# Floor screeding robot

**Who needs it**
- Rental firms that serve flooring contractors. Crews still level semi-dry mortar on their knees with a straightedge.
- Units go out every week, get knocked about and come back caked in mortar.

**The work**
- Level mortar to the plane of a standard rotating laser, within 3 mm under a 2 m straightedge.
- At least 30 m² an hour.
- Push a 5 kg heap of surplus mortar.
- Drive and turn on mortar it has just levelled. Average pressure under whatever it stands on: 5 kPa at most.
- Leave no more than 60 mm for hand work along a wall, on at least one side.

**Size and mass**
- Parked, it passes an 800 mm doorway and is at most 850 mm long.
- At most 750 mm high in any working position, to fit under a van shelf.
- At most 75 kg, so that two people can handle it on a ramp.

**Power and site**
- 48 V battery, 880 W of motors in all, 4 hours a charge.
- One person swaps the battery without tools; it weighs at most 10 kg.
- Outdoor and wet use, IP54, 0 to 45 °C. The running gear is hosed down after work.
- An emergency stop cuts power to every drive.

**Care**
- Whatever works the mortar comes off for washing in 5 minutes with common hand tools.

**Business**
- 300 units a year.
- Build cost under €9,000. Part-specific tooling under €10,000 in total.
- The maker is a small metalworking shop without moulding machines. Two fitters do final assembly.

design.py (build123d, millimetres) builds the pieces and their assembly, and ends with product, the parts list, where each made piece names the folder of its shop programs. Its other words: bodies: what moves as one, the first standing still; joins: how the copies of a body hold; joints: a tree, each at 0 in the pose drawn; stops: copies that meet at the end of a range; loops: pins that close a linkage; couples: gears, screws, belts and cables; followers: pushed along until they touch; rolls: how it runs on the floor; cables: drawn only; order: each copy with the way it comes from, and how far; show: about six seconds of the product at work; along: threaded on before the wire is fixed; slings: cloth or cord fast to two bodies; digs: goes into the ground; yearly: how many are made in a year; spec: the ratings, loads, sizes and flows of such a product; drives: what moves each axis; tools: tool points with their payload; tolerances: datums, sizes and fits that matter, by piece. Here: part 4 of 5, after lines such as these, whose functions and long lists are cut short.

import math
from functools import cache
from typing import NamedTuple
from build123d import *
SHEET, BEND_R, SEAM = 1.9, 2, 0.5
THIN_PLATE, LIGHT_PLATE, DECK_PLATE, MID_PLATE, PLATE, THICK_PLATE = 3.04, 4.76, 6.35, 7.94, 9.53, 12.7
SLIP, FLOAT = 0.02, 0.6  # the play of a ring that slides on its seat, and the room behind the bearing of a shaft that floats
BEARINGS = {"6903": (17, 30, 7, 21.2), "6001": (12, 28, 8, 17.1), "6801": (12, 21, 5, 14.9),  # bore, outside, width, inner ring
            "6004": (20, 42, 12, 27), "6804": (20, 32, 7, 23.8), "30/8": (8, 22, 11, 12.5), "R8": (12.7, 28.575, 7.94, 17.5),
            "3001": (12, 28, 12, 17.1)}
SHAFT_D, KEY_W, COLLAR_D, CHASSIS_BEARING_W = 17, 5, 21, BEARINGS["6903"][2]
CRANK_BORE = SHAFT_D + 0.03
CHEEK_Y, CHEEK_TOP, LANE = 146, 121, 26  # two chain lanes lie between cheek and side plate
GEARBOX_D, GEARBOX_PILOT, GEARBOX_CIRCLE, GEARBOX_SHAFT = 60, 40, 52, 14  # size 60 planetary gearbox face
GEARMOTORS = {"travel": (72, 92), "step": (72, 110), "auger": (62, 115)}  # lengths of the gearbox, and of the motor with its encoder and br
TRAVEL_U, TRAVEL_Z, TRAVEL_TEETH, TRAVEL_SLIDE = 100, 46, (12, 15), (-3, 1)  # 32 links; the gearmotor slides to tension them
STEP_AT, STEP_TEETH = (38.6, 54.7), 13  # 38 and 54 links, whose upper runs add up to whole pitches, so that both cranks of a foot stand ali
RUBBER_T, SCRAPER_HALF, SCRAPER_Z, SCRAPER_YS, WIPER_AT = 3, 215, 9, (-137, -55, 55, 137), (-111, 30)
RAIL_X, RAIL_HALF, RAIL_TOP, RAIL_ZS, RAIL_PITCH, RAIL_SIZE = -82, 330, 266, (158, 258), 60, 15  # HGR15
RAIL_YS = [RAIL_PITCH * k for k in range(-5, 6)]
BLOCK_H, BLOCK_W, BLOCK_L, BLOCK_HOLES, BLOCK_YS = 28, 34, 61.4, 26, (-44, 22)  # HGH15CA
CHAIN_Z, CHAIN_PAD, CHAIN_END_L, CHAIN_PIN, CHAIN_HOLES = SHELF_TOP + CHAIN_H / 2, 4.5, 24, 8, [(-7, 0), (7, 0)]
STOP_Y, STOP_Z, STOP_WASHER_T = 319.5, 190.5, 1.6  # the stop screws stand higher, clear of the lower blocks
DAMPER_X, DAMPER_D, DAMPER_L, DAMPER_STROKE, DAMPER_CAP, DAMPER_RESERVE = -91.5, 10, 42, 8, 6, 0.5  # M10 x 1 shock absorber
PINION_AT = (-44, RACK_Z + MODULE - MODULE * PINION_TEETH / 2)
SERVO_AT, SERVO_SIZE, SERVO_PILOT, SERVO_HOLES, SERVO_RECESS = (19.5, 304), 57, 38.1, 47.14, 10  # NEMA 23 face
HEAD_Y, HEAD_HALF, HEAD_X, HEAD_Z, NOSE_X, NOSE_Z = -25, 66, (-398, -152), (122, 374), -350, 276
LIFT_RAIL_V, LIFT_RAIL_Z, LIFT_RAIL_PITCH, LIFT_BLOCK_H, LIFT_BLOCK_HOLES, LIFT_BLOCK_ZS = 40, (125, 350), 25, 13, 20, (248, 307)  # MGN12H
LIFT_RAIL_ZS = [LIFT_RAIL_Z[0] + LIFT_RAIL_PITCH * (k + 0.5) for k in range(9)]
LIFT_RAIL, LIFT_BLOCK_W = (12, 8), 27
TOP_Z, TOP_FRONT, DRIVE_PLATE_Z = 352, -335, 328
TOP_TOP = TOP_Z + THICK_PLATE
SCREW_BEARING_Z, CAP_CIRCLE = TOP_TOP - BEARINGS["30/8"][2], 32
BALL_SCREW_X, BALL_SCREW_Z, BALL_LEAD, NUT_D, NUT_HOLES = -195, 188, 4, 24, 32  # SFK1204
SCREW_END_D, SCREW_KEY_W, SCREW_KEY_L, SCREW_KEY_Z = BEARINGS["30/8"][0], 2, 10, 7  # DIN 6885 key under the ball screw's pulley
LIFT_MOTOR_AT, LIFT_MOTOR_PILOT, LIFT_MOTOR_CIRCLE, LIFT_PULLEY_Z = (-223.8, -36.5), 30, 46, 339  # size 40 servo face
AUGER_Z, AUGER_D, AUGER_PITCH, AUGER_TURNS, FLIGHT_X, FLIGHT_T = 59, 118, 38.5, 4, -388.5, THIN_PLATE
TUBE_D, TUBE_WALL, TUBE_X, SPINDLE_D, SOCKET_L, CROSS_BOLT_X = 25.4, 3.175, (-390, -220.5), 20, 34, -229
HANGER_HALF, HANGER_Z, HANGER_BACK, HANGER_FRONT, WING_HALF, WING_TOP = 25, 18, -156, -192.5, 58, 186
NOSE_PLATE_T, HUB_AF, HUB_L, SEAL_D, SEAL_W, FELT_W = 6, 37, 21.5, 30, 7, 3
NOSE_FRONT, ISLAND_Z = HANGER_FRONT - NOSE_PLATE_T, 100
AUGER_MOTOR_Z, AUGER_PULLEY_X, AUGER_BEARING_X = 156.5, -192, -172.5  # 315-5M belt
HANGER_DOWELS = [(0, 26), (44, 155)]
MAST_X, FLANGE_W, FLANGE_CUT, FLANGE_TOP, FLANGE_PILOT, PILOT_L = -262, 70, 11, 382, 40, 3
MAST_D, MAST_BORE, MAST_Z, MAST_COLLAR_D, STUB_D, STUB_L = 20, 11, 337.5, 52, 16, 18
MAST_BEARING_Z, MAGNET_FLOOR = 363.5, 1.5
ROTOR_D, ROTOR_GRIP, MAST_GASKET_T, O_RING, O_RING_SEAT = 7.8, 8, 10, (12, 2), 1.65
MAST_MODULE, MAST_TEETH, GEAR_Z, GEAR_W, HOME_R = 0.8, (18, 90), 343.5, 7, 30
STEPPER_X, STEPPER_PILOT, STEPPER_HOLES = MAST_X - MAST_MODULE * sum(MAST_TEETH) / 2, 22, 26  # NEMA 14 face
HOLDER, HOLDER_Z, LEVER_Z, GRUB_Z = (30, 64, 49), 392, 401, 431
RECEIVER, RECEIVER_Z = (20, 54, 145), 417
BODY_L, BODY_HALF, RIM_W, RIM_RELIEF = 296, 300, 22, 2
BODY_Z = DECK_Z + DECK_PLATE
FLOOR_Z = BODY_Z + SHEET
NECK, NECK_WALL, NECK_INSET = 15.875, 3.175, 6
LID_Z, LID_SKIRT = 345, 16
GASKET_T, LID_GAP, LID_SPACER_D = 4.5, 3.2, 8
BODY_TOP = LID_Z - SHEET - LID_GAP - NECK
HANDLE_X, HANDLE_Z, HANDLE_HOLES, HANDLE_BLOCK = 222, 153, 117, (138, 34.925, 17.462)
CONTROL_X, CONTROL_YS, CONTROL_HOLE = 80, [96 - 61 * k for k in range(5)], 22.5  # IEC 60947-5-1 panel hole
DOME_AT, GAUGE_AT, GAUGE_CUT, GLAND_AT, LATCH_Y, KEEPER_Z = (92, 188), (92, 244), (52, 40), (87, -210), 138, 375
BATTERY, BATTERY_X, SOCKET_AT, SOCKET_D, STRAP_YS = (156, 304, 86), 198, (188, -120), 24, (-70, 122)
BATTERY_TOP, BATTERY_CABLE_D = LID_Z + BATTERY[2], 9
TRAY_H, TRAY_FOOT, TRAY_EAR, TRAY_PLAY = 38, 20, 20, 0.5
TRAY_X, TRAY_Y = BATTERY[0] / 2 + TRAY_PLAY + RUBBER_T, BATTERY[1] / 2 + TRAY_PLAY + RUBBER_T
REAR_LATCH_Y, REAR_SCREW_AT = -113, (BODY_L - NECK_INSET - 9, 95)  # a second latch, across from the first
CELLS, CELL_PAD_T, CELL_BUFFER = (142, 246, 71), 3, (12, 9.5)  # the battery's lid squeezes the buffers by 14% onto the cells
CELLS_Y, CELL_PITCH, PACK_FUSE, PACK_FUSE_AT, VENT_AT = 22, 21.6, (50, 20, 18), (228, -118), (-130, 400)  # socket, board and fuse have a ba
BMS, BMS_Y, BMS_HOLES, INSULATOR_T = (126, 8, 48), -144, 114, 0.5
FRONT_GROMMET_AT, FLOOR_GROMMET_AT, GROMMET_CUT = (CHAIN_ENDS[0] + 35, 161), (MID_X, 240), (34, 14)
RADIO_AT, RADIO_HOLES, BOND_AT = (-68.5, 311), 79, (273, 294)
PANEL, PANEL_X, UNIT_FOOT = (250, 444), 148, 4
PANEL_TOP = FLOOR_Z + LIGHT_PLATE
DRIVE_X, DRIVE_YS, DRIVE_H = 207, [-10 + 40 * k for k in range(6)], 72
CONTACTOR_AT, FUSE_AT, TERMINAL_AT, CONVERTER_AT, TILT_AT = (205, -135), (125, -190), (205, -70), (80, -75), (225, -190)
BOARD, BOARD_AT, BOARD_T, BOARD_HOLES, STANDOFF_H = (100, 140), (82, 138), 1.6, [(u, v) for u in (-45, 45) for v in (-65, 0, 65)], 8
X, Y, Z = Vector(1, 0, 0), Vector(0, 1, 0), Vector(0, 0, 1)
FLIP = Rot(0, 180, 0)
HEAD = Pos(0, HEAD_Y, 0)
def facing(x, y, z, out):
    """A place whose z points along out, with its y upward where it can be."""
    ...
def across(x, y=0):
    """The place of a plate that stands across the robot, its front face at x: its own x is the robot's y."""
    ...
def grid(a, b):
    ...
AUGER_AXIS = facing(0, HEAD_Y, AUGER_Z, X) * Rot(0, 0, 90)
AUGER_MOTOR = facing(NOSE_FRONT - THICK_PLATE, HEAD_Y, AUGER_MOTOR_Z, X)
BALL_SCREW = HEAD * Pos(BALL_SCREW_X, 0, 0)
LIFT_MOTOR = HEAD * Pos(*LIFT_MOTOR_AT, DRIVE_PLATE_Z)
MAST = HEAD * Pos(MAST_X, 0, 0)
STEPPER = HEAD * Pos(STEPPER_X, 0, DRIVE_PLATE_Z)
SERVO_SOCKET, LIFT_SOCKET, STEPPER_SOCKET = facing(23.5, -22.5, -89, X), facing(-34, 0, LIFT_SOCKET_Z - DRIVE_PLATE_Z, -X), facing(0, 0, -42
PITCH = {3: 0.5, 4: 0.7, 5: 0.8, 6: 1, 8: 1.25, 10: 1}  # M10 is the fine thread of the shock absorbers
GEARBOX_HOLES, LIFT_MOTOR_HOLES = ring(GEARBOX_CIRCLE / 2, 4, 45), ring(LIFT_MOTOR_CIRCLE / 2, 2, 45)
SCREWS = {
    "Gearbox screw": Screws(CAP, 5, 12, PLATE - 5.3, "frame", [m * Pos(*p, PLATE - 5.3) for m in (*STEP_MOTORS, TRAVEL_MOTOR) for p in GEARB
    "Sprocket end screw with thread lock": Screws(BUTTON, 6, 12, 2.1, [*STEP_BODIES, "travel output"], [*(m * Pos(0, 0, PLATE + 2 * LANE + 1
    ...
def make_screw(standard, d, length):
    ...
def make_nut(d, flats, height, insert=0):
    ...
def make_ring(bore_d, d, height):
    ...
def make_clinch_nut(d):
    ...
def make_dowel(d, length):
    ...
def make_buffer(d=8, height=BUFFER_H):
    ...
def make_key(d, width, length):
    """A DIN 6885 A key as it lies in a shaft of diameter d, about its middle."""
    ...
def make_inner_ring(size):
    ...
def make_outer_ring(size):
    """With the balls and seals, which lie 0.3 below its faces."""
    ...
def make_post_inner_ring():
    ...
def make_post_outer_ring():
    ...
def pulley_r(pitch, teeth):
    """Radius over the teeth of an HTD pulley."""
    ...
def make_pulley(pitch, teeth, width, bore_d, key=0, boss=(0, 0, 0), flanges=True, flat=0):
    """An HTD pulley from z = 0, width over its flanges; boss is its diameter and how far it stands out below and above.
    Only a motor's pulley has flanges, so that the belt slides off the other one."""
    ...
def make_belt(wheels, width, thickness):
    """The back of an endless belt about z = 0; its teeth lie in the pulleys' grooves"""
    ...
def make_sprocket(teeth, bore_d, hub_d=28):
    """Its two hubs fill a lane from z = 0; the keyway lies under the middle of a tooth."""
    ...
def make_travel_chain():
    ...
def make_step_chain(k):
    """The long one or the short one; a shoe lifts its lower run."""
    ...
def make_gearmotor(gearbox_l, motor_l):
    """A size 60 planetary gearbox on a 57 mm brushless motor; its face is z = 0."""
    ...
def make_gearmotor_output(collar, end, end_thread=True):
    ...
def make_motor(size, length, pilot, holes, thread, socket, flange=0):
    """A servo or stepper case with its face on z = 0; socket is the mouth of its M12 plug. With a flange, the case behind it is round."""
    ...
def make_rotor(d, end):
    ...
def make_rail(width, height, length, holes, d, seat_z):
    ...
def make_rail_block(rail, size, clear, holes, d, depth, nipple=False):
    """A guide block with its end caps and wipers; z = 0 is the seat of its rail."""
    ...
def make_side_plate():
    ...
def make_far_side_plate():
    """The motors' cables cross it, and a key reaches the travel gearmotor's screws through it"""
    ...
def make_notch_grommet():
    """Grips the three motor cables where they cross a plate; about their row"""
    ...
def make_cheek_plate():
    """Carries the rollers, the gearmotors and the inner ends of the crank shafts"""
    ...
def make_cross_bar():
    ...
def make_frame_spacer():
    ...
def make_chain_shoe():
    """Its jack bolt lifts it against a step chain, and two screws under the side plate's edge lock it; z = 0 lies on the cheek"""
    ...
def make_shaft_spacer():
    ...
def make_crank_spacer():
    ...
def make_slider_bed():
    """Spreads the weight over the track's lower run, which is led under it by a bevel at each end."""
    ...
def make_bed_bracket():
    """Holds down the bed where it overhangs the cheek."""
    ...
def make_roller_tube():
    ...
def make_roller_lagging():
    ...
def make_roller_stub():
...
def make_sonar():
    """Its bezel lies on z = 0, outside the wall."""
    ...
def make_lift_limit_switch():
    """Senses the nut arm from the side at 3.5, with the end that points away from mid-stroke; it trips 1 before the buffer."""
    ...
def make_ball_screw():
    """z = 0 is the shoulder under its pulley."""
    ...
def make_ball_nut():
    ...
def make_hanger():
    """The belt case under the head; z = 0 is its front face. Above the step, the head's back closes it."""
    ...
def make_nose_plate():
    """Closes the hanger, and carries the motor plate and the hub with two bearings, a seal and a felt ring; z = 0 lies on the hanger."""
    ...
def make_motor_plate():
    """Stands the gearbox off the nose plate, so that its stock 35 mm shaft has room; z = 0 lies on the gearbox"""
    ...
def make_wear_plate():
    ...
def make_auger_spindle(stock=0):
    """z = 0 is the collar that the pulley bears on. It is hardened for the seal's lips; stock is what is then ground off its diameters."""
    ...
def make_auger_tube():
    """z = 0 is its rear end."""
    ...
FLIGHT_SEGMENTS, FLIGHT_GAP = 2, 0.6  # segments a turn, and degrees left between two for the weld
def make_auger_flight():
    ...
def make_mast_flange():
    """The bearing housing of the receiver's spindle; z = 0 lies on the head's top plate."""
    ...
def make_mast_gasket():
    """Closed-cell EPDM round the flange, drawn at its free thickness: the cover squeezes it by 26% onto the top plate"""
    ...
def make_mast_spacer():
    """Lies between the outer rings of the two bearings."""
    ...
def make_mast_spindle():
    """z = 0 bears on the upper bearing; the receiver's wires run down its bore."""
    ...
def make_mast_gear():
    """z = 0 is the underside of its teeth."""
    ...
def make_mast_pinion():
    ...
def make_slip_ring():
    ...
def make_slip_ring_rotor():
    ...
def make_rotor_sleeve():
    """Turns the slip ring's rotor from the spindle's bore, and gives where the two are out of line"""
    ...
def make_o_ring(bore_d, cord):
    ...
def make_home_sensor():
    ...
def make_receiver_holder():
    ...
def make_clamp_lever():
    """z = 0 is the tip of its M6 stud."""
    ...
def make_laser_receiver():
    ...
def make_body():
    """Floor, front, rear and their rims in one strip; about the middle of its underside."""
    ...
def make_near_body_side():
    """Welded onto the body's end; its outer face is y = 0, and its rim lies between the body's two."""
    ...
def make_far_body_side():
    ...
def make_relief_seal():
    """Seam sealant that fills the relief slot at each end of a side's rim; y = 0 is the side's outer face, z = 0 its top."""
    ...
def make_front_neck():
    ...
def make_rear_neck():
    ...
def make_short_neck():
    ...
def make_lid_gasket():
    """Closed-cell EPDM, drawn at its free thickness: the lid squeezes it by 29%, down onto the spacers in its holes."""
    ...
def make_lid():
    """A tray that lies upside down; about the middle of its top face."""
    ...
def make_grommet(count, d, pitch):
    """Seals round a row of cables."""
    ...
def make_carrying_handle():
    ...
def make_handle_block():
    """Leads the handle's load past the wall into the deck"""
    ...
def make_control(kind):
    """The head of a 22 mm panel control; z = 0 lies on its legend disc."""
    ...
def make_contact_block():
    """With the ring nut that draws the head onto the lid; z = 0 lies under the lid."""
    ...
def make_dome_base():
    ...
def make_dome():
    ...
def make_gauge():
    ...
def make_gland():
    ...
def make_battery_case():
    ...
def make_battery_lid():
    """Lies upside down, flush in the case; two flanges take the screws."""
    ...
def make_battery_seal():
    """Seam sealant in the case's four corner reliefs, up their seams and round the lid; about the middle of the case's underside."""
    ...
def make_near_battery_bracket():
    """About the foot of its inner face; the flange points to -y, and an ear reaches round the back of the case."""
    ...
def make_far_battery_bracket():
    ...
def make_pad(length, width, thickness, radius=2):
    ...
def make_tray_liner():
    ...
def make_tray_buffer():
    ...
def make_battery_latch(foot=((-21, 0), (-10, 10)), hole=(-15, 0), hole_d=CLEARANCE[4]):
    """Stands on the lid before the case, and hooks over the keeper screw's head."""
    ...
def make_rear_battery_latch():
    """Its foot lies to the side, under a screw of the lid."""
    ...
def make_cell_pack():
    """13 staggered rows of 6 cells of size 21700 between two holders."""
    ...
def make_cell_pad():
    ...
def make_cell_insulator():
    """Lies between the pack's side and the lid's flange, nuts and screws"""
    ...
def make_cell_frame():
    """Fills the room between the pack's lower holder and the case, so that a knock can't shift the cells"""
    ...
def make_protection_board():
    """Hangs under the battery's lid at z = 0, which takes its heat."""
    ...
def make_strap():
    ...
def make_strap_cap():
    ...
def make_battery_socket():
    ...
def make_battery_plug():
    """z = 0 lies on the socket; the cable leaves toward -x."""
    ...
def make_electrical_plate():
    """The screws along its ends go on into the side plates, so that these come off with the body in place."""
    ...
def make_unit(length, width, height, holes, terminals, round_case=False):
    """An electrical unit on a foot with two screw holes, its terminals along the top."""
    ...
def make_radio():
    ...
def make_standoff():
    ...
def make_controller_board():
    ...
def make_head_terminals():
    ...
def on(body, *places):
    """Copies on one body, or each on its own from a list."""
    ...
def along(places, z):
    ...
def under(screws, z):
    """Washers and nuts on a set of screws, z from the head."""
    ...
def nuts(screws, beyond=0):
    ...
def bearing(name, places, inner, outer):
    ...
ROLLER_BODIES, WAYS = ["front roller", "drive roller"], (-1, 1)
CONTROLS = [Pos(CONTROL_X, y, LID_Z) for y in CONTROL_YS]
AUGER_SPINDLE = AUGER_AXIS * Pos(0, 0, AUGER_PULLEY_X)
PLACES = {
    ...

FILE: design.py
    "Bearing cap": on("head", BALL_SCREW * Pos(0, 0, TOP_TOP)),
    "Screw nut with thread lock": on("ball screw", BALL_SCREW * Pos(0, 0, TOP_TOP)),
    "Lift servo": on("head", LIFT_MOTOR),
    "Lift servo rotor": on("lift rotor", LIFT_MOTOR),
    "Lift motor washer": under("Lift motor screw", -0.8),
    "Lift pulley": on("lift rotor", HEAD * Pos(*LIFT_MOTOR_AT, LIFT_PULLEY_Z)),
    "Lift belt": on("head", HEAD * Pos(0, 0, LIFT_PULLEY_Z + 6)),
    "Hanger": on("head", across(HANGER_FRONT, HEAD_Y)),
    "Nose plate": on("head", across(HANGER_FRONT, HEAD_Y)),
    "Hanger dowel": on("head", *(facing(HANGER_FRONT - 5, HEAD_Y + v, z, X) for v, z in HANGER_DOWELS)),
    "Wear plate": on("head", *(facing(0, HEAD_Y + v, 0, -Y) for v in (-HANGER_HALF, HANGER_HALF + SHEET))),
    "Motor plate": on("head", AUGER_MOTOR),
    "Auger gearmotor": on("head", AUGER_MOTOR),
    "Auger gearmotor output": on("auger output", AUGER_MOTOR),
    "Auger drive pulley": on("auger output", facing(AUGER_PULLEY_X, HEAD_Y, AUGER_MOTOR_Z, X)),
    "Auger belt": on("head", across(AUGER_PULLEY_X + 9, HEAD_Y)),
    "Auger spindle": on("auger", AUGER_SPINDLE),
    "Spindle key": on("auger", AUGER_SPINDLE * Pos(0, 0, 9)),
    "Spindle pulley": on("auger", AUGER_SPINDLE),
    **bearing("Spindle rear bearing", along([AUGER_AXIS], AUGER_BEARING_X), "auger", "head"),
    **bearing("Spindle front bearing", [AUGER_SPINDLE * Pos(0, 0, -2.5 - k * BEARINGS["6804"][2]) for k in (2, 1)], "auger", "head"),
    "Spindle seal": on("head", AUGER_AXIS * Pos(0, 0, NOSE_FRONT - HUB_L + FELT_W)),
    "Spindle felt ring": on("head", AUGER_AXIS * Pos(0, 0, NOSE_FRONT - HUB_L)),
    "Auger tube": on("auger", AUGER_AXIS * Pos(0, 0, TUBE_X[1])),
    "Auger flight": on("auger", *(AUGER_AXIS * Pos(0, 0, FLIGHT_X + k * AUGER_PITCH / FLIGHT_SEGMENTS) * Rot(0, 0, -k * 360 / FLIGHT_SEGMENTS) for k in range(AUGER_TURNS * FLIGHT_SEGMENTS))),
    "Cross bolt nut": nuts("Cross bolt"),
    "Mast flange": on("head", MAST * Pos(0, 0, TOP_TOP)),
    "Mast gasket": on("head", MAST * Pos(0, 0, TOP_TOP)),
    **bearing("Mast bearing", [MAST * Pos(0, 0, z) for z in (FLANGE_TOP - BEARINGS["6804"][2], MAST_BEARING_Z)], "receiver", "head"),
    "Mast spacer": on("head", MAST * Pos(0, 0, MAST_BEARING_Z + BEARINGS["6804"][2])),
    "Mast spindle": on("receiver", MAST * Pos(0, 0, FLANGE_TOP)),
    "Mast gear": on("receiver", MAST * Pos(0, 0, GEAR_Z)),
    "Home magnet": on("receiver", MAST * Pos(0, HOME_R, GEAR_Z + MAGNET_FLOOR)),
    "Home sensor": on("head", MAST * Pos(0, HOME_R, DRIVE_PLATE_Z)),
    "Home sensor nut": on("head", MAST * Pos(0, HOME_R, DRIVE_PLATE_Z) * FLIP, MAST * Pos(0, HOME_R, DRIVE_PLATE_Z + MID_PLATE)),
    "Receiver stepper": on("head", STEPPER),
    "Receiver stepper rotor": on("receiver rotor", STEPPER),
    "Mast pinion": on("receiver rotor", HEAD * Pos(STEPPER_X, 0, GEAR_Z)),
    "Slip ring": on("head", MAST * Pos(0, 0, DRIVE_PLATE_Z)),
    "Slip ring rotor": on("receiver", MAST * Pos(0, 0, DRIVE_PLATE_Z)),
    "Rotor sleeve": on("receiver", MAST * Pos(0, 0, MAST_Z)),
    "Receiver holder": on("receiver", MAST * Pos(0, 0, HOLDER_Z)),
    "Receiver O-ring": on("receiver", MAST * Pos(0, 0, RECEIVER_Z - O_RING_SEAT + O_RING[1] / 2)),
    "Clamp lever": on("receiver", MAST * facing((0.05 - STUB_D) / 2, 0, LEVER_Z, -X)),
    "Laser receiver": on("receiver", MAST * Pos(0, 0, RECEIVER_Z)),
    "Body": on("frame", Pos(BODY_L / 2, 0, BODY_Z)),
    "Near body side": on("frame", Pos(BODY_L / 2, -BODY_HALF, BODY_Z)),
    "Far body side": on("frame", Pos(BODY_L / 2, BODY_HALF, BODY_Z)),
    "Relief sealant": on("frame", *(Pos(BODY_L / 2 + x, y, BODY_TOP) * Rot(0, 0, 180 * (y > 0)) for x, y in grid(BODY_L - 2 * RIM_W - RIM_RELIEF, 2 * BODY_HALF))),
    "Front neck": on("frame", Pos(NECK_INSET, 0, BODY_TOP + NECK) * Rot(0, 0, -90) * FLIP),
    "Rear neck": on("frame", Pos(BODY_L - NECK_INSET, 0, BODY_TOP + NECK) * Rot(0, 0, 90) * FLIP),
    "Short neck": on("frame", *(Pos(BODY_L / 2, way * (BODY_HALF - NECK_INSET), BODY_TOP + NECK) * Rot(0, 0, 90 + 90 * way) * FLIP for way in WAYS)),
    "Neck clinch nut": nuts("Lid screw", 0.9) + nuts("Rear latch screw", 0.9),
    "Lid gasket": on("frame", Pos(BODY_L / 2, 0, BODY_TOP + NECK)),

    "Lid spacer": under("Lid screw", -SHEET - LID_GAP) + under("Rear latch screw", -2 * SHEET - LID_GAP),
    "Lid": on("frame", facing(BODY_L / 2, 0, LID_Z, -Z)),
    "Lid clinch nut": nuts("Tray screw", 0.9),
    "Front grommet": on("frame", facing(0, *FRONT_GROMMET_AT, -X)),
    "Floor grommet": on("frame", facing(*FLOOR_GROMMET_AT, BODY_Z, -Z)),
    "Carrying handle": on("frame", *(facing(HANDLE_X, way * BODY_HALF, HANDLE_Z, way * Y) for way in WAYS)),
    "Handle block": on("frame", *(Pos(HANDLE_X, way * (BODY_HALF - SHEET), FLOOR_Z) * Rot(0, 0, 90 + 90 * way) for way in WAYS)),
    "Bonding nut": nuts("Bonding screw"),
    "Legend disc": on("frame", *CONTROLS),
    "Start button": on("frame", *along(CONTROLS[:1], 1)),
    "Emergency stop button": on("frame", *along(CONTROLS[1:2], 1)),
    "Selector switch": on("frame", *along(CONTROLS[2:], 1)),
    "Start contacts": on("frame", *along(CONTROLS[:1], -SHEET)),
    "Stop contacts": on("frame", *along(CONTROLS[1:2], -SHEET)),
    "Selector contacts": on("frame", *along(CONTROLS[2:], -SHEET)),
    "Antenna base": on("frame", Pos(*DOME_AT, LID_Z)),
    "Antenna dome": on("frame", Pos(*DOME_AT, LID_Z + 15)),
    "Battery gauge": on("frame", Pos(*GAUGE_AT, LID_Z)),
    "Cable gland": on("frame", Pos(*GLAND_AT, LID_Z)),
    "Lid locknut": on("frame", *(facing(*p, LID_Z - SHEET, -Z) for p in (GLAND_AT, DOME_AT))),
    "Battery case": on("frame", Pos(BATTERY_X, 0, LID_Z)),
    "Battery lid": on("frame", facing(BATTERY_X, 0, BATTERY_TOP, -Z)),
    "Battery clinch nut": nuts("Battery lid screw", 0.9) + nuts("Keeper screw", 0.9),
    "Near battery bracket": on("frame", Pos(BATTERY_X, -TRAY_Y, LID_Z)),
    "Far battery bracket": on("frame", Pos(BATTERY_X, TRAY_Y, LID_Z)),
    "Tray liner": on("frame", *(facing(BATTERY_X, way * TRAY_Y, LID_Z + TRAY_H / 2 + 4, -way * Y) for way in WAYS)),
    "Tray buffer": on("frame", *(facing(BATTERY_X + TRAY_X, way * (TRAY_Y - TRAY_EAR / 2 - 3), LID_Z + TRAY_H / 2 + 4, -X) for way in WAYS)),
    "Battery latch": on("frame", Pos(BATTERY_X - BATTERY[0] / 2, LATCH_Y, LID_Z)),
    "Rear battery latch": on("frame", Pos(BATTERY_X + BATTERY[0] / 2, REAR_LATCH_Y, LID_Z) * Rot(0, 0, 180)),
    "Battery sealant": on("frame", Pos(BATTERY_X, 0, LID_Z)),
    "Battery vent": on("frame", facing(BATTERY_X + BATTERY[0] / 2, *VENT_AT, X)),
    "Pack fuse": on("frame", Pos(*PACK_FUSE_AT, LID_Z + SHEET + CELL_PAD_T + 2 * RUBBER_T)),
    "Cell pad": on("frame", Pos(BATTERY_X, 0, LID_Z + SHEET)),
    "Cell frame": on("frame", Pos(BATTERY_X, 0, LID_Z + SHEET + CELL_PAD_T)),
    "Battery cells": on("frame", Pos(BATTERY_X, CELLS_Y, LID_Z + SHEET + CELL_PAD_T)),
    "Cell insulator": on("frame", *(facing(BATTERY_X + way * CELLS[0] / 2, CELLS_Y, LID_Z + SHEET + CELL_PAD_T + CELLS[2] / 2 + RUBBER_T + 1, way * X) for way in WAYS)),
    "Cell buffer": on("frame", *(Pos(BATTERY_X + x, CELLS_Y + y, LID_Z + SHEET + CELL_PAD_T + CELLS[2]) * FLIP for x, y in grid(100, 210))),
    "Protection board": on("frame", Pos(BATTERY_X, BMS_Y, BATTERY_TOP - SHEET)),
    "Battery strap": on("frame", Pos(BATTERY_X, sum(STRAP_YS) / 2, BATTERY_TOP)),
    "Strap cap": on("frame", *(Pos(BATTERY_X, y, BATTERY_TOP) * Rot(0, 0, 180 * k) for k, y in enumerate(STRAP_YS))),
    "Battery socket": on("frame", Pos(*SOCKET_AT, BATTERY_TOP)),
    "Socket nut": on("frame", facing(*SOCKET_AT, BATTERY_TOP - SHEET, -Z)),
    "Battery plug": on("frame", Pos(*SOCKET_AT, BATTERY_TOP + 10)),
    "Electrical plate": on("frame", Pos(PANEL_X, 0, FLOOR_Z)),
    "Servo drive": on("frame", *(Pos(DRIVE_X, y, PANEL_TOP) for y in DRIVE_YS)),
    "Contactor": on("frame", Pos(*CONTACTOR_AT, PANEL_TOP)),
    "Fuse holder": on("frame", Pos(*FUSE_AT, PANEL_TOP)),
    "Distribution block": on("frame", Pos(*TERMINAL_AT, PANEL_TOP)),
    "Converter": on("frame", Pos(*CONVERTER_AT, PANEL_TOP)),
    "Tilt sensor": on("frame", Pos(*TILT_AT, PANEL_TOP)),
    "Radio": on("frame", facing(SHEET, *RADIO_AT, X)),
    "Standoff": under("Board screw", -BOARD_T - STANDOFF_H),
    "Controller board": on("frame", Pos(*BOARD_AT, PANEL_TOP + STANDOFF_H)),
    **{name: on(s.body, *s.places) for name, s in SCREWS.items()},
}


def placed(name, shape):
    return [place * shape for _, place in PLACES[name]]


def screwed(name):
    return placed(name, make_screw(*SCREWS[name][:3]))


if __name__ == "__main__":
    assembly = Compound(children=[
        *placed("Side plate", make_side_plate()),  # Side plate
        *placed("Far side plate", make_far_side_plate()),  # Far side plate
        *placed("Notch grommet", make_notch_grommet()),  # Notch grommet
        *placed("Cheek plate", make_cheek_plate()),  # Cheek plate
        *placed("Cross bar", make_cross_bar()),  # Cross bar
        *placed("Frame spacer", make_frame_spacer()),  # Frame spacer
        *placed("Slider bed", make_slider_bed()),  # Slider bed
        *placed("Bed bracket", make_bed_bracket()),  # Bed bracket
        *placed("Roller tube", make_roller_tube()),  # Roller tube
        *placed("Roller lagging", make_roller_lagging()),  # Roller lagging
        *placed("Roller stub", make_roller_stub()),  # Roller stub
        *placed("Roller bearing inner", make_inner_ring("6903")),  # Roller bearing inner
        *placed("Roller bearing outer", make_outer_ring("6903")),  # Roller bearing outer
        *placed("Edge wheel", make_edge_wheel()),  # Edge wheel
        *placed("Shaft spacer", make_shaft_spacer()),  # Shaft spacer
        *placed("Shaft washer", make_ring(8.4, 24, 2)),  # Shaft washer
        *placed("Sprocket key", make_key(SHAFT_D, KEY_W, 20)),  # Sprocket key
        *placed("Roller sprocket", make_sprocket(TRAVEL_TEETH[1], CRANK_BORE)),  # Roller sprocket
        *placed("Travel gearmotor", make_gearmotor(*GEARMOTORS["travel"])),  # Travel gearmotor
        *placed("Travel gearmotor output", make_gearmotor_output(PLATE, PLATE + LANE - 0.5)),  # Travel gearmotor output
        *placed("Step gearmotor", make_gearmotor(*GEARMOTORS["step"])),  # Step gearmotor
        *placed("Step gearmotor output", make_gearmotor_output(PLATE, PLATE + 2 * LANE - 0.5)),  # Step gearmotor output
        *placed("Travel sprocket", make_sprocket(TRAVEL_TEETH[0], GEARBOX_SHAFT, 25)),  # Travel sprocket
        *placed("Step sprocket", make_sprocket(STEP_TEETH, GEARBOX_SHAFT)),  # Step sprocket
        *placed("Sprocket washer", make_ring(6.4, 18, 1.6)),  # Sprocket washer
        *placed("Travel chain", make_travel_chain()),  # Travel chain
        *placed("Long step chain", make_step_chain(0)),  # Long step chain
        *placed("Short step chain", make_step_chain(1)),  # Short step chain
        *placed("Chain shoe", make_chain_shoe()),  # Chain shoe
        *placed("Slot washer", make_ring(5.3, 10, 1)),  # Slot washer
        *placed("Guide tube", make_guide_tube()),  # Guide tube
        *placed("Guide cap", make_guide_cap()),  # Guide cap
        *placed("Front axle", make_front_axle()),  # Front axle
        *placed("Rear axle", make_rear_axle()),  # Rear axle
        *placed("Guide sleeve", make_guide_sleeve()),  # Guide sleeve
        *placed("Guide collar", make_guide_collar()),  # Guide collar
        *placed("Guide bearing inner", make_inner_ring("R8")),  # Guide bearing inner
        *placed("Guide bearing outer", make_outer_ring("R8")),  # Guide bearing outer
        *placed("Track", make_track()),  # Track
        *placed("Near bracket", make_near_bracket()),  # Near bracket
        *placed("Far bracket", make_far_bracket()),  # Far bracket
        *placed("Front guard", make_front_guard()),  # Front guard
        *placed("Scraper", make_scraper()),  # Scraper
        *placed("Scraper bar", make_scraper_bar()),  # Scraper bar
        *placed("Side wiper", make_side_wiper()),  # Side wiper
        *placed("Wiper nut", make_nut(5, 8, 4.7, 1.5)),  # Wiper nut
        *placed("Deck", make_deck()),  # Deck
        *placed("Crank shaft", make_crank_shaft()),  # Crank shaft
        *placed("Crank bearing inner", make_inner_ring("6903")),  # Crank bearing inner
        *placed("Crank bearing outer", make_outer_ring("6903")),  # Crank bearing outer
        *placed("Crank sprocket", make_sprocket(STEP_TEETH, CRANK_BORE)),  # Crank sprocket
        *placed("Crank spacer", make_crank_spacer()),  # Crank spacer
        *placed("Crank key", make_key(SHAFT_D, KEY_W, 16)),  # Crank key
        *placed("Crank arm", make_crank_arm()),  # Crank arm
        *placed("Crank pin", make_crank_pin()),  # Crank pin
        *placed("Pin washer", make_ring(5.3, 15, 1.2)),  # Pin washer
        *placed("Post bearing inner", make_post_inner_ring()),  # Post bearing inner
        *placed("Post bearing outer", make_post_outer_ring()),  # Post bearing outer
        *placed("Foot post", make_foot_post()),  # Foot post
        *placed("Post ring", make_post_ring()),  # Post ring
        *placed("Foot sole", make_foot_sole()),  # Foot sole
        *placed("Rail plate", make_rail_plate()),  # Rail plate
        *placed("Chain shelf", make_chain_shelf()),  # Chain shelf
        *placed("Gusset", make_gusset()),  # Gusset
        *placed("Front handle", make_front_handle()),  # Front handle
        *placed("Rail end plate", make_rail_end_plate()),  # Rail end plate
        *placed("Traverse buffer", make_buffer()),  # Traverse buffer
        *placed("Stop washer", make_ring(8.4, 16, STOP_WASHER_T)),  # Stop washer
        *placed("Traverse rail", make_rail(RAIL_SIZE, RAIL_SIZE, 2 * RAIL_HALF, RAIL_YS, 4, 9.7)),  # Traverse rail
        *placed("Rack", make_rack()),  # Rack
        *placed("Drag chain", make_drag_chain()),  # Drag chain
        *placed("Chain end", make_chain_end()),  # Chain end
        *placed("Traverse limit switch", make_limit_switch()),  # Traverse limit switch
        *placed("Traverse block", make_rail_block((RAIL_SIZE, RAIL_SIZE), (BLOCK_L, BLOCK_W, BLOCK_H), 4.3, BLOCK_HOLES, 4, 5.5, nipple=True)),  # Traverse block
        *placed("Carriage plate", make_carriage_plate()),  # Carriage plate
        *placed("Grease nipple", make_grease_nipple()),  # Grease nipple
        *placed("Rack brush", make_rack_brush()),  # Rack brush
        *placed("Absorber block", make_absorber_block()),  # Absorber block
        *placed("Shock absorber", make_shock_absorber()),  # Shock absorber
        *placed("Shock absorber rod", make_absorber_rod()),  # Shock absorber rod
        *placed("Absorber lock nut", make_nut(DAMPER_D, 13, 4)),  # Absorber lock nut
        *placed("Pinion", make_pinion()),  # Pinion
        *placed("Pinion key", make_key(12, 4, 12)),  # Pinion key
        *placed("Pinion pulley", make_pulley(3, 64, 12, 12.02, 4, (14.9, 2, 4), flanges=False)),  # Pinion pulley
        *placed("Pinion bearing inner", make_inner_ring("6001")),  # Pinion bearing inner
        *placed("Pinion bearing outer", make_outer_ring("6001")),  # Pinion bearing outer
        *placed("Pinion tail bearing inner", make_inner_ring("6801")),  # Pinion tail bearing inner
        *placed("Pinion tail bearing outer", make_outer_ring("6801")),  # Pinion tail bearing outer
        *placed("Traverse servo", make_motor(SERVO_SIZE, 95, SERVO_PILOT, grid(SERVO_HOLES, SERVO_HOLES), 4, SERVO_SOCKET, flange=7)),  # Traverse servo
        *placed("Traverse servo rotor", make_rotor(8, 20)),  # Traverse servo rotor
        *placed("Servo pulley", make_pulley(3, 15, 12, 8.04, flat=3.54)),  # Servo pulley
        *placed("Traverse belt", make_belt([(*PINION_AT, pulley_r(3, 64)), (*SERVO_AT, pulley_r(3, 15))], 9, 1.2)),  # Traverse belt
        *placed("Carriage box", make_carriage_box()),  # Carriage box
        *placed("Switch flag", make_switch_flag()),  # Switch flag
        *placed("Saddle", make_saddle()),  # Saddle
        *placed("Saddle dowel", make_dowel(4, 12)),  # Saddle dowel
        *placed("Lift block", make_rail_block(LIFT_RAIL, (45.4, LIFT_BLOCK_W, LIFT_BLOCK_H), 3, LIFT_BLOCK_HOLES, 3, 3.6)),  # Lift block
        *placed("Nut arm", make_nut_arm()),  # Nut arm
        *placed("Ball nut", make_ball_nut()),  # Ball nut
        *placed("Head back", make_head_back()),  # Head back
        *placed("Lift rail", make_rail(*LIFT_RAIL, LIFT_RAIL_Z[1] - LIFT_RAIL_Z[0], [z - sum(LIFT_RAIL_Z) / 2 for z in LIFT_RAIL_ZS], 3, 3.5)),  # Lift rail
        *placed("Lift buffer", make_buffer()),  # Lift buffer
        *placed("Lift limit switch", make_lift_limit_switch()),  # Lift limit switch
        *placed("Head terminals", make_head_terminals()),  # Head terminals
        *placed("Head top", make_head_top()),  # Head top
        *placed("Drive plate", make_drive_plate()),  # Drive plate
        *placed("Drive pillar", make_drive_pillar()),  # Drive pillar
        *placed("Near head frame", make_near_head_frame()),  # Near head frame
        *placed("Far head frame", make_far_head_frame()),  # Far head frame
        *placed("Head tie bar", make_head_tie_bar()),  # Head tie bar
        *placed("Splash plate", make_splash_plate()),  # Splash plate
        *placed("Splash clinch nut", make_clinch_nut(4)),  # Splash clinch nut
        *placed("Head cover", make_head_cover()),  # Head cover
        *placed("Head cover side", make_head_cover_side()),  # Head cover side
        *placed("Sonar", make_sonar()),  # Sonar
        *placed("Ball screw", make_ball_screw()),  # Ball screw
        *placed("Screw key", make_key(SCREW_END_D, SCREW_KEY_W, SCREW_KEY_L)),  # Screw key
        *placed("Screw pulley", make_pulley(3, 24, 12, SCREW_END_D + SLIP, SCREW_KEY_W, (12, 0, SCREW_BEARING_Z - LIFT_PULLEY_Z - 12), flanges=False)),  # Screw pulley
        *placed("Screw bearing inner", make_inner_ring("30/8")),  # Screw bearing inner
        *placed("Screw bearing outer", make_outer_ring("30/8")),  # Screw bearing outer
        *placed("Bearing cap", make_bearing_cap()),  # Bearing cap
        *placed("Screw nut with thread lock", make_nut(8, 13, 4)),  # Screw nut with thread lock
        *placed("Lift servo", make_motor(40, 115, LIFT_MOTOR_PILOT, LIFT_MOTOR_HOLES, 4, LIFT_SOCKET)),  # Lift servo
        *placed("Lift motor washer", make_ring(4.3, 9, 0.8)),  # Lift motor washer
        *placed("Lift servo rotor", make_rotor(8, 23)),  # Lift servo rotor
        *placed("Lift pulley", make_pulley(3, 20, 12, 8.04, flat=3.54)),  # Lift pulley
        *placed("Lift belt", make_belt([(BALL_SCREW_X, 0, pulley_r(3, 24)), (*LIFT_MOTOR_AT, pulley_r(3, 20))], 9, 1.2)),  # Lift belt
        *placed("Hanger", make_hanger()),  # Hanger
        *placed("Nose plate", make_nose_plate()),  # Nose plate
        *placed("Hanger dowel", make_dowel(4, 12)),  # Hanger dowel
        *placed("Wear plate", make_wear_plate()),  # Wear plate
        *placed("Motor plate", make_motor_plate()),  # Motor plate
        *placed("Auger gearmotor", make_gearmotor(*GEARMOTORS["auger"])),  # Auger gearmotor
        *placed("Auger gearmotor output", make_gearmotor_output(THICK_PLATE - 3.5, 35, end_thread=False)),  # Auger gearmotor output
        *placed("Auger drive pulley", make_pulley(5, 24, 18, GEARBOX_SHAFT + 0.04, 5, (26, 10, 0))),  # Auger drive pulley
        *placed("Auger belt", make_belt([(0, AUGER_Z, pulley_r(5, 24)), (0, AUGER_MOTOR_Z, pulley_r(5, 24))], 15, 1.7)),  # Auger belt
        *placed("Auger spindle", make_auger_spindle()),  # Auger spindle
        *placed("Spindle key", make_key(SPINDLE_D, 6, 14)),  # Spindle key
        *placed("Spindle pulley", make_pulley(5, 24, 18, SPINDLE_D + 0.03, 6, (26, 0, 1.5), flanges=False)),  # Spindle pulley
        *placed("Spindle rear bearing inner", make_inner_ring("6004")),  # Spindle rear bearing inner
        *placed("Spindle rear bearing outer", make_outer_ring("6004")),  # Spindle rear bearing outer
        *placed("Spindle front bearing inner", make_inner_ring("6804")),  # Spindle front bearing inner
        *placed("Spindle front bearing outer", make_outer_ring("6804")),  # Spindle front bearing outer
        *placed("Spindle seal", make_ring(SPINDLE_D, SEAL_D, SEAL_W)),  # Spindle seal
        *placed("Spindle felt ring", make_ring(SPINDLE_D, SEAL_D - 0.1, FELT_W)),  # Spindle felt ring
        *placed("Auger tube", make_auger_tube()),  # Auger tube
        *placed("Auger flight", make_auger_flight()),  # Auger flight
        *placed("Cross bolt nut", make_nut(6, 10, 5.2, 1.8)),  # Cross bolt nut
        *placed("Mast flange", make_mast_flange()),  # Mast flange
        *placed("Mast gasket", make_mast_gasket()),  # Mast gasket
        *placed("Mast bearing inner", make_inner_ring("6804")),  # Mast bearing inner
        *placed("Mast bearing outer", make_outer_ring("6804")),  # Mast bearing outer
        *placed("Mast spacer", make_mast_spacer()),  # Mast spacer
        *placed("Mast spindle", make_mast_spindle()),  # Mast spindle
        *placed("Mast gear", make_mast_gear()),  # Mast gear
        *placed("Home magnet", make_ring(0, 6, 3)),  # Home magnet
        *placed("Home sensor", make_home_sensor()),  # Home sensor
        *placed("Home sensor nut", make_nut(8, 13, 4)),  # Home sensor nut
        *placed("Receiver stepper", make_motor(35, 28, STEPPER_PILOT, grid(STEPPER_HOLES, STEPPER_HOLES), 3, STEPPER_SOCKET)),  # Receiver stepper
        *placed("Receiver stepper rotor", make_rotor(5, 22.5)),  # Receiver stepper rotor
        *placed("Mast pinion", make_mast_pinion()),  # Mast pinion
        *placed("Slip ring", make_slip_ring()),  # Slip ring
        *placed("Slip ring rotor", make_slip_ring_rotor()),  # Slip ring rotor
        *placed("Rotor sleeve", make_rotor_sleeve()),  # Rotor sleeve
        *placed("Receiver holder", make_receiver_holder()),  # Receiver holder
        *placed("Receiver O-ring", make_o_ring(*O_RING)),  # Receiver O-ring
        *placed("Clamp lever", make_clamp_lever()),  # Clamp lever
        *placed("Laser receiver", make_laser_receiver()),  # Laser receiver
        *placed("Body", make_body()),  # Body
        *placed("Near body side", make_near_body_side()),  # Near body side
        *placed("Far body side", make_far_body_side()),  # Far body side
        *placed("Relief sealant", make_relief_seal()),  # Relief sealant
        *placed("Front neck", make_front_neck()),  # Front neck
        *placed("Rear neck", make_rear_neck()),  # Rear neck
        *placed("Short neck", make_short_neck()),  # Short neck
        *placed("Neck clinch nut", make_clinch_nut(5)),  # Neck clinch nut
        *placed("Lid gasket", make_lid_gasket()),  # Lid gasket
        *placed("Lid spacer", make_ring(5.3, LID_SPACER_D, LID_GAP)),  # Lid spacer
        *placed("Lid", make_lid()),  # Lid
        *placed("Lid clinch nut", make_clinch_nut(4)),  # Lid clinch nut
        *placed("Front grommet", make_grommet(4, 6, 7)),  # Front grommet
        *placed("Floor grommet", make_grommet(3, 7, 9)),  # Floor grommet
        *placed("Carrying handle", make_carrying_handle()),  # Carrying handle
        *placed("Handle block", make_handle_block()),  # Handle block
        *placed("Bonding nut", make_nut(4, 7, 3.2, 1.8)),  # Bonding nut
        *placed("Legend disc", make_ring(CONTROL_HOLE, 54, 1)),  # Legend disc
        *placed("Start button", make_control("start")),  # Start button
        *placed("Emergency stop button", make_control("stop")),  # Emergency stop button
        *placed("Selector switch", make_control("selector")),  # Selector switch
        *placed("Start contacts", make_contact_block()),  # Start contacts
        *placed("Stop contacts", make_contact_block()),  # Stop contacts
        *placed("Selector contacts", make_contact_block()),  # Selector contacts
        *placed("Antenna base", make_dome_base()),  # Antenna base
        *placed("Antenna dome", make_dome()),  # Antenna dome
        *placed("Battery gauge", make_gauge()),  # Battery gauge
        *placed("Cable gland", make_gland()),  # Cable gland
        *placed("Lid locknut", make_nut(16, 24, 8)),  # Lid locknut
        *placed("Battery case", make_battery_case()),  # Battery case
        *placed("Battery lid", make_battery_lid()),  # Battery lid
        *placed("Battery clinch nut", make_clinch_nut(4)),  # Battery clinch nut
        *placed("Near battery bracket", make_near_battery_bracket()),  # Near battery bracket
        *placed("Far battery bracket", make_far_battery_bracket()),  # Far battery bracket
        *placed("Tray liner", make_tray_liner()),  # Tray liner
        *placed("Tray buffer", make_tray_buffer()),  # Tray buffer
        *placed("Battery latch", make_battery_latch()),  # Battery latch
        *placed("Rear battery latch", make_rear_battery_latch()),  # Rear battery latch
        *placed("Battery sealant", make_battery_seal()),  # Battery sealant
        *placed("Battery vent", make_ring(0, 14, 0.5)),  # Battery vent
        *placed("Pack fuse", make_pad(*PACK_FUSE)),  # Pack fuse
        *placed("Cell pad", make_cell_pad()),  # Cell pad
        *placed("Cell frame", make_cell_frame()),  # Cell frame
        *placed("Battery cells", make_cell_pack()),  # Battery cells
        *placed("Cell insulator", make_cell_insulator()),  # Cell insulator
        *placed("Cell buffer", make_buffer(*CELL_BUFFER)),  # Cell buffer
        *placed("Protection board", make_protection_board()),  # Protection board
        *placed("Battery strap", make_strap()),  # Battery strap
        *placed("Strap cap", make_strap_cap()),  # Strap cap
        *placed("Battery socket", make_battery_socket()),  # Battery socket
        *placed("Socket nut", make_nut(SOCKET_D, 30, 5)),  # Socket nut
        *placed("Battery plug", make_battery_plug()),  # Battery plug
        *placed("Electrical plate", make_electrical_plate()),  # Electrical plate
        *placed("Servo drive", make_unit(100, 28, DRIVE_H, 58, 3)),  # Servo drive
        *placed("Contactor", make_unit(42, 42, 55, 30, 2, round_case=True)),  # Contactor
        *placed("Fuse holder", make_unit(56, 20, 22, 36, 2)),  # Fuse holder
        *placed("Distribution block", make_unit(80, 30, 25, 48, 6)),  # Distribution block
        *placed("Converter", make_unit(72, 55, 28, 43, 2)),  # Converter
        *placed("Tilt sensor", make_unit(38, 32, 18, 26, 1)),  # Tilt sensor
        *placed("Radio", make_radio()),  # Radio
        *placed("Standoff", make_standoff()),  # Standoff
        *placed("Controller board", make_controller_board()),  # Controller board
        *screwed("Gearbox screw"),  # Gearbox screw
        *screwed("Sprocket end screw with thread lock"),  # Sprocket end screw with thread lock
        *screwed("Wheel screw with thread lock"),  # Wheel screw with thread lock
        *screwed("Bed bracket screw"),  # Bed bracket screw
        *screwed("Bed screw"),  # Bed screw
        *screwed("Shoe screw"),  # Shoe screw
        *screwed("Shoe jack bolt with thread lock"),  # Shoe jack bolt with thread lock
        *screwed("Tie screw"),  # Tie screw
        *screwed("Axle screw"),  # Axle screw
        *screwed("Bracket bolt"),  # Bracket bolt
        *screwed("Take-up screw with thread lock"),  # Take-up screw with thread lock
        *screwed("Guard screw"),  # Guard screw
        *screwed("Scraper screw"),  # Scraper screw
        *screwed("Wiper bolt"),  # Wiper bolt
        *screwed("Crank screw with thread lock"),  # Crank screw with thread lock
        *screwed("Post ring screw"),  # Post ring screw
        *screwed("Sole screw"),  # Sole screw
        *screwed("Pin screw with thread lock"),  # Pin screw with thread lock
        *screwed("Deck screw"),  # Deck screw
        *screwed("Shelf screw"),  # Shelf screw
        *screwed("Front handle screw"),  # Front handle screw
        *screwed("Rail plate screw"),  # Rail plate screw
        *screwed("Gusset screw"),  # Gusset screw
        *screwed("Rail screw"),  # Rail screw
        *screwed("Rack screw"),  # Rack screw
        *screwed("End plate screw"),  # End plate screw
        *screwed("Stop screw"),  # Stop screw
        *screwed("Chain foot screw"),  # Chain foot screw
        *screwed("Chain head screw"),  # Chain head screw
        *screwed("Block screw"),  # Block screw
        *screwed("Absorber block screw"),  # Absorber block screw
        *screwed("Servo screw"),  # Servo screw
        *screwed("Box top screw"),  # Box top screw
        *screwed("Box side screw"),  # Box side screw
        *screwed("Lift block screw"),  # Lift block screw
        *screwed("Saddle screw"),  # Saddle screw
        *screwed("Arm screw"),  # Arm screw
        *screwed("Ball nut screw"),  # Ball nut screw
        *screwed("Lift rail screw"),  # Lift rail screw
        *screwed("Lift limit screw"),  # Lift limit screw
        *screwed("Auger gearbox screw"),  # Auger gearbox screw
        *screwed("Motor plate screw"),  # Motor plate screw
        *screwed("Nose screw"),  # Nose screw
        *screwed("Hanger screw"),  # Hanger screw
        *screwed("Wear plate bolt with thread lock"),  # Wear plate bolt with thread lock
        *screwed("Top plate screw"),  # Top plate screw
        *screwed("Bearing cap screw"),  # Bearing cap screw
        *screwed("Flange screw"),  # Flange screw
        *screwed("Pillar screw"),  # Pillar screw
        *screwed("Gear grub screw with thread lock"),  # Gear grub screw with thread lock
        *screwed("Pinion grub screw with thread lock"),  # Pinion grub screw with thread lock
        *screwed("Lift motor screw"),  # Lift motor screw
        *screwed("Stepper screw"),  # Stepper screw
        *screwed("Slip ring screw"),  # Slip ring screw
        *screwed("Head frame screw"),  # Head frame screw
        *screwed("Splash plate screw"),  # Splash plate screw
        *screwed("Cover screw"),  # Cover screw
        *screwed("Receiver grub screw"),  # Receiver grub screw
        *screwed("Cross bolt"),  # Cross bolt
        *screwed("Panel screw"),  # Panel screw
        *screwed("Handle block screw"),  # Handle block screw
        *screwed("Handle screw"),  # Handle screw
        *screwed("Unit screw"),  # Unit screw
        *screwed("Board screw"),  # Board screw
        *screwed("Radio screw"),  # Radio screw
        *screwed("Limit switch screw"),  # Limit switch screw
        *screwed("Bonding screw"),  # Bonding screw
        *screwed("Lid screw"),  # Lid screw
        *screwed("Rear latch screw"),  # Rear latch screw
        *screwed("Tray screw"),  # Tray screw
        *screwed("Battery lid screw"),  # Battery lid screw
        *screwed("Keeper screw"),  # Keeper screw
        *screwed("Protection board screw"),  # Protection board screw
        *screwed("Strap screw"),  # Strap screw
    ])


# ================================================================ the pieces
AL, AL_SHEET = "aluminium 6061-T6", "aluminium 5052-H32"
BRIGHT, STEEL, RED, GREEN, BLACK = "aluminium", "stainless steel", "#cf1424 paint", "#17701c plastic", "black plastic"
TRAVEL_UNIT = "brushless DC motor 48 V 150 W 3000 rpm with encoder and 25:1 gearhead, IP65"
STEP_UNIT = "brushless DC motor 48 V 60 W 3000 rpm with absolute encoder, 0.3 N m brake and 100:1 gearhead with long shaft, IP65"
TRAVERSE_UNIT = "servo motor 48 V 200 W 3000 rpm with absolute encoder, IP65"
LIFT_UNIT = "servo motor 48 V 100 W 3000 rpm with absolute encoder and 0.35 N m brake, IP65"

AUGER_UNIT = "brushless DC motor 48 V 300 W 3000 rpm with Hall encoder and 10:1 gearhead, IP65"
STEPPER_UNIT = "stepper motor NEMA 14, 24 V 10 W, IP65"
START_UNIT, SELECTOR_UNIT = "illuminated push button 22 mm, 60 V 6 A, IP65", "selector switch 22 mm, 60 V 6 A, IP65"
STOP_UNIT = "emergency stop mushroom button 22 mm, two opening contacts, 60 V 6 A, IP65"
BALL_SCREW_UNIT = "ball screw 12 x 4 with nut SFK1204"
DAMPER_UNIT, SEALANT = "hydraulic shock absorber M10 x 1, 8 mm stroke, 4 J, with return spring", "polyurethane seam sealant"
ANTENNA_UNIT, STRAP_UNIT = "dome antenna 433 MHz with M16 stud", "strap handle 228 long with end caps"


def made(material, finish):
    return {"material": material, "finish": finish}


def bought(name, grams, finish=STEEL, material="steel", **more):
    return {"bought": name, "grams": grams, "finish": finish, "material": material, **more}


def pulley(pitch, teeth, grams):
    return bought(f"timing pulley HTD {pitch}, {teeth} teeth", grams, BRIGHT, "aluminium")


def belt(size, grams, cord="glass"):
    return bought(f"high-torque toothed belt HTD {size}, {cord} cord", grams, "black rubber", "rubber CR")


def sprocket(teeth, grams):
    return bought(f"sprocket ISO 606 06B-1, {teeth} teeth, two hubs, keyway under the middle of a tooth, zinc plated", grams, "zinc steel")


def chain(links):
    return bought(f"roller chain ISO 606 06B-1, {links} links with connecting link, nickel plated", round(3.9 * links), "dark grey steel")


def female(d, points, z, depth, pitch=None):
    return [{"male": False, "d": d, "pitch": pitch or PITCH[d], "from": [x, y, z], "to": [x, y, z + depth]} for x, y in points]


def male(d, pitch, z, length):
    return [{"male": True, "d": d, "pitch": pitch, "from": [0, 0, z], "to": [0, 0, z + length]}]


GEARBOX_THREADS, BARREL = female(5, GEARBOX_HOLES, 0, -10), male(22, 1, 0, -16)
MADE = {
    "Side plate": made(AL, BRIGHT),
    "Far side plate": made(AL, BRIGHT),
    "Cheek plate": made(AL, BRIGHT),
    "Cross bar": made(AL, BRIGHT),
    "Frame spacer": made(AL, BRIGHT),
    "Slider bed": made(AL, "#17701c anodised aluminium"),
    "Bed bracket": made(AL, BRIGHT),
    "Chain shoe": made("acetal (POM)", GREEN),
    "Roller tube": made(AL, BRIGHT),
    "Roller lagging": made("TPU", GREEN),
    "Roller stub": made("aluminium 7075-T6", BRIGHT),
    "Edge wheel": made(AL, "#1f9a25 anodised aluminium"),
    "Shaft spacer": made(AL, BRIGHT),
    "Guide tube": made(AL, BRIGHT),
    "Guide cap": made(AL, BRIGHT),
    "Front axle": made("stainless steel 303", STEEL),
    "Rear axle": made("stainless steel 303", STEEL),
    "Guide sleeve": made(AL, BRIGHT),
    "Guide collar": made(AL, BRIGHT),
    "Near bracket": made(AL, BRIGHT),
    "Far bracket": made(AL, BRIGHT),
    "Front guard": made("stainless steel 304", STEEL),
    "Scraper": made("rubber NBR", "black rubber"),
    "Scraper bar": made(AL, BRIGHT),
    "Side wiper": made("rubber NBR", "black rubber"),
    "Deck": made(AL, BRIGHT),
    "Crank shaft": made("stainless steel 303", STEEL),
    "Crank spacer": made(AL, BRIGHT),
    "Crank arm": made(AL, BRIGHT),
    "Crank pin": made("stainless steel 303", STEEL),
    "Foot post": made(AL, BRIGHT),
    "Post ring": made("stainless steel 304", "blackened steel"),
    "Foot sole": made(AL, BRIGHT),
    "Rail plate": made(AL, BRIGHT),
    "Chain shelf": made(AL, "black anodised aluminium"),
    "Gusset": made(AL, "black anodised aluminium"),
    "Front handle": made(AL, "black anodised aluminium"),
    "Rail end plate": made(AL, BRIGHT),
    "Rack": made("steel C45", "zinc steel"),
    "Carriage plate": made(AL, BRIGHT),
    "Absorber block": made(AL, BRIGHT),
    "Pinion": made("steel C45", "zinc steel"),
    "Carriage box": made(AL_SHEET, BRIGHT),
    "Switch flag": made("mild steel S235", "zinc steel"),
    "Saddle": made(AL, BRIGHT),
    "Nut arm": made(AL, BRIGHT),
    "Head back": made(AL, BRIGHT),
    "Head top": made(AL, BRIGHT),
    "Bearing cap": made("stainless steel 304", STEEL),
    "Drive plate": made(AL, BRIGHT),
    "Drive pillar": made(AL, BRIGHT),
    "Near head frame": made(AL, BRIGHT),
    "Far head frame": made(AL, BRIGHT),
    "Head tie bar": made(AL, BRIGHT),
    "Splash plate": made(AL_SHEET, BRIGHT),
    "Head cover": made(AL_SHEET, RED),
    "Head cover side": made(AL_SHEET, RED),
    "Hanger": made(AL, BRIGHT),
    "Nose plate": made(AL, BRIGHT),
    "Motor plate": made(AL, BRIGHT),
    "Wear plate": made("stainless steel 304", STEEL),
    "Auger spindle": made("stainless steel 420", STEEL),
    "Auger tube": made("stainless steel 304", STEEL),
    "Auger flight": made("stainless steel 304", STEEL),
    "Mast flange": made(AL, BRIGHT),
    "Mast gasket": made("foam", "black foam"),
    "Mast spacer": made(AL, BRIGHT),
    "Mast spindle": made(AL, BRIGHT),
    "Mast gear": made(AL, "dark grey anodised aluminium"),
    "Mast pinion": made("brass C360", "brass"),
    "Receiver holder": made(AL, BRIGHT),
    "Body": made(AL_SHEET, RED),
    "Near body side": made(AL_SHEET, RED),
    "Far body side": made(AL_SHEET, RED),
    "Front neck": made("aluminium 6063-T6", RED),
    "Rear neck": made("aluminium 6063-T6", RED),
    "Short neck": made("aluminium 6063-T6", RED),
    "Lid gasket": made("foam", "black foam"),
    "Lid": made(AL_SHEET, RED),
    "Handle block": made(AL, BRIGHT),
    "Battery case": made(AL_SHEET, BRIGHT),
    "Battery lid": made(AL_SHEET, BRIGHT),
    "Near battery bracket": made(AL_SHEET, BRIGHT),
    "Far battery bracket": made(AL_SHEET, BRIGHT),
    "Tray liner": made("rubber NBR", "black rubber"),
    "Tray buffer": made("rubber NBR", "black rubber"),
    "Cell pad": made("foam", "black foam"),
    "Cell insulator": made("PC", BLACK),
    "Cell frame": made("rubber NBR", "black rubber"),
    "Electrical plate": made(AL, BRIGHT),
    "Controller board": made("FR4", "green"),
}
BOUGHT = {
    "Shaft washer": bought("large washer ISO 7093 M8", 6),
    "Sprocket key": bought("parallel key DIN 6885 A 5x5x20", 4),
    "Roller sprocket": sprocket(TRAVEL_TEETH[1], 105),
    "Travel gearmotor": bought(TRAVEL_UNIT, 1870, BLACK, threads=GEARBOX_THREADS),
    "Travel gearmotor output": bought(TRAVEL_UNIT, 80, threads=female(6, [(0, 0)], PLATE + LANE - 0.5, -14)),
    "Step gearmotor": bought(STEP_UNIT, 1900, BLACK, threads=GEARBOX_THREADS),
    "Step gearmotor output": bought(STEP_UNIT, 110, threads=female(6, [(0, 0)], PLATE + 2 * LANE - 0.5, -14)),
    "Travel sprocket": sprocket(TRAVEL_TEETH[0], 80),
    "Step sprocket": sprocket(STEP_TEETH, 105),
    "Sprocket washer": bought("large washer ISO 7093 M6", 3),
    "Travel chain": chain(32),
    "Long step chain": chain(54),
    "Short step chain": chain(38),
    "Slot washer": {"bought": "ISO7089 M5"},
    "Notch grommet": bought("split strain relief grommet 34 x 14 for three 7 mm cables", 7, "black rubber", "rubber EPDM"),
    "Track": bought("endless PVC conveyor belt 400 x 3 on polyester fabric, with two notched K6 V-guides", 1550, GREEN, "PVC"),
    "Wiper nut": {"bought": "ISO7040 M5"},
    "Crank sprocket": sprocket(STEP_TEETH, 90),
    "Crank key": bought("parallel key DIN 6885 A 5x5x16", 3),
    "Pin washer": bought("large washer ISO 7093 M5", 1.5, "blackened steel"),
    "Traverse buffer": {"bought": "FOOT 8x3"},
    "Stop washer": {"bought": "ISO7089 M8"},
    "Traverse rail": bought("profile rail HGR15, size 15, 660 long, black chromed", 950, "dark grey steel"),
    "Drag chain": bought("closed energy chain 17 x 31, R60, with snap-open lids", 137, BLACK, "PA6", flexible=True),
    "Chain end": bought("end link for energy chain 17 x 31, with M4 inserts", 10, BLACK, "PA6", threads=female(4, CHAIN_HOLES, 0, CHAIN_PAD)),
    "Traverse limit switch": bought("inductive limit switch, bar type, 24 V PNP, 8 mm range, IP67", 70, BRIGHT, "aluminium", threads=female(4, [(-30, 0), (30, 0)], 0, 8)),
    "Traverse block": bought("profile rail block HGH15CA, size 15, with double wipers and its own grease nipple", 180, "dark grey steel", threads=female(4, grid(BLOCK_HOLES, BLOCK_HOLES), BLOCK_H, -5.5)),
    "Grease nipple": bought("grease nipple DIN 71412 A M8", 4, threads=male(8, PITCH[8], 0, -5)),
    "Rack brush": bought("lubricating brush with hollow M6 stem", 8, "brass", "brass", threads=male(6, PITCH[6], 0, -4.5)),
    "Shock absorber": bought(DAMPER_UNIT, 17, threads=male(DAMPER_D, PITCH[DAMPER_D], 0, -DAMPER_L)),
    "Shock absorber rod": bought(DAMPER_UNIT, 3),
    "Absorber lock nut": bought("lock nut M10 x 1, 13 across flats", 2, threads=female(DAMPER_D, [(0, 0)], 0, 4)),
    "Pinion key": bought("parallel key DIN 6885 A 4x4x12", 1.5),
    "Pinion pulley": pulley("3M", 64, 90),
    "Traverse servo": bought(TRAVERSE_UNIT, 1050, BLACK, threads=female(4, grid(SERVO_HOLES, SERVO_HOLES), 0, -7)),
    "Traverse servo rotor": bought(TRAVERSE_UNIT, 18),
    "Servo pulley": pulley("3M", 15, 4),
    "Traverse belt": belt("339-3M, 3 mm pitch, 9 wide", 8),
    "Saddle dowel": {"bought": "ISO2338 4x12"},
    "Lift block": bought("profile rail block MGN12H, size 12", 54, threads=female(3, grid(LIFT_BLOCK_HOLES, LIFT_BLOCK_HOLES), LIFT_BLOCK_H, -3.6)),
    "Ball nut": bought(BALL_SCREW_UNIT, 95),
    "Lift rail": bought("profile rail MGN12, size 12, 225 long, stainless", 146),
    "Lift buffer": {"bought": "FOOT 8x3"},
    "Lift limit switch": bought("flat inductive limit switch 24 V PNP, 5 mm range on all metals, IP67", 10, BLACK, "PBT"),
    "Head terminals": bought("potted terminal block for sealed plugs, 16 poles, 24 V 4 A, IP67", 35, BLACK, "PA6"),
    "Sonar": bought("twin ultrasonic sensor, RS-485, 24 V, IP67", 25, "#3c3f42 plastic", "ABS"),
    "Ball screw": bought(BALL_SCREW_UNIT, 135, threads=male(8, 1, TOP_TOP + 5.5 - LIFT_PULLEY_Z, -7)),
    "Screw key": bought("parallel key DIN 6885 A 2x2x10", 0.3),
    "Screw pulley": pulley("3M", 24, 12),
    "Screw nut with thread lock": {"bought": "ISO4035 M8x1"},
    "Lift servo": bought(LIFT_UNIT, 650, BLACK, threads=female(4, LIFT_MOTOR_HOLES, 0, -8)),
    "Lift servo rotor": bought(LIFT_UNIT, 18),
    "Lift motor washer": {"bought": "ISO7089 M4"},
    "Lift pulley": pulley("3M", 20, 8),
    "Lift belt": belt("159-3M, 3 mm pitch, 9 wide", 4),
    "Hanger dowel": {"bought": "ISO2338 4x12"},
    "Auger gearmotor": bought(AUGER_UNIT, 2080, BLACK, threads=GEARBOX_THREADS),
    "Auger gearmotor output": bought(AUGER_UNIT, 65),
    "Auger drive pulley": pulley("5M", 24, 54),
    "Auger belt": belt("315-5M, 5 mm pitch, 15 wide", 19, "carbon"),
    "Spindle key": bought("parallel key DIN 6885 A 6x6x14", 4),
    "Spindle pulley": pulley("5M", 24, 36),
    "Spindle seal": bought("double-lip shaft seal 20 x 30 x 7 NBR", 6, "black rubber", "rubber NBR"),
    "Spindle felt ring": bought("greased felt ring 20 x 30 x 3", 1, "grey felt", "felt"),
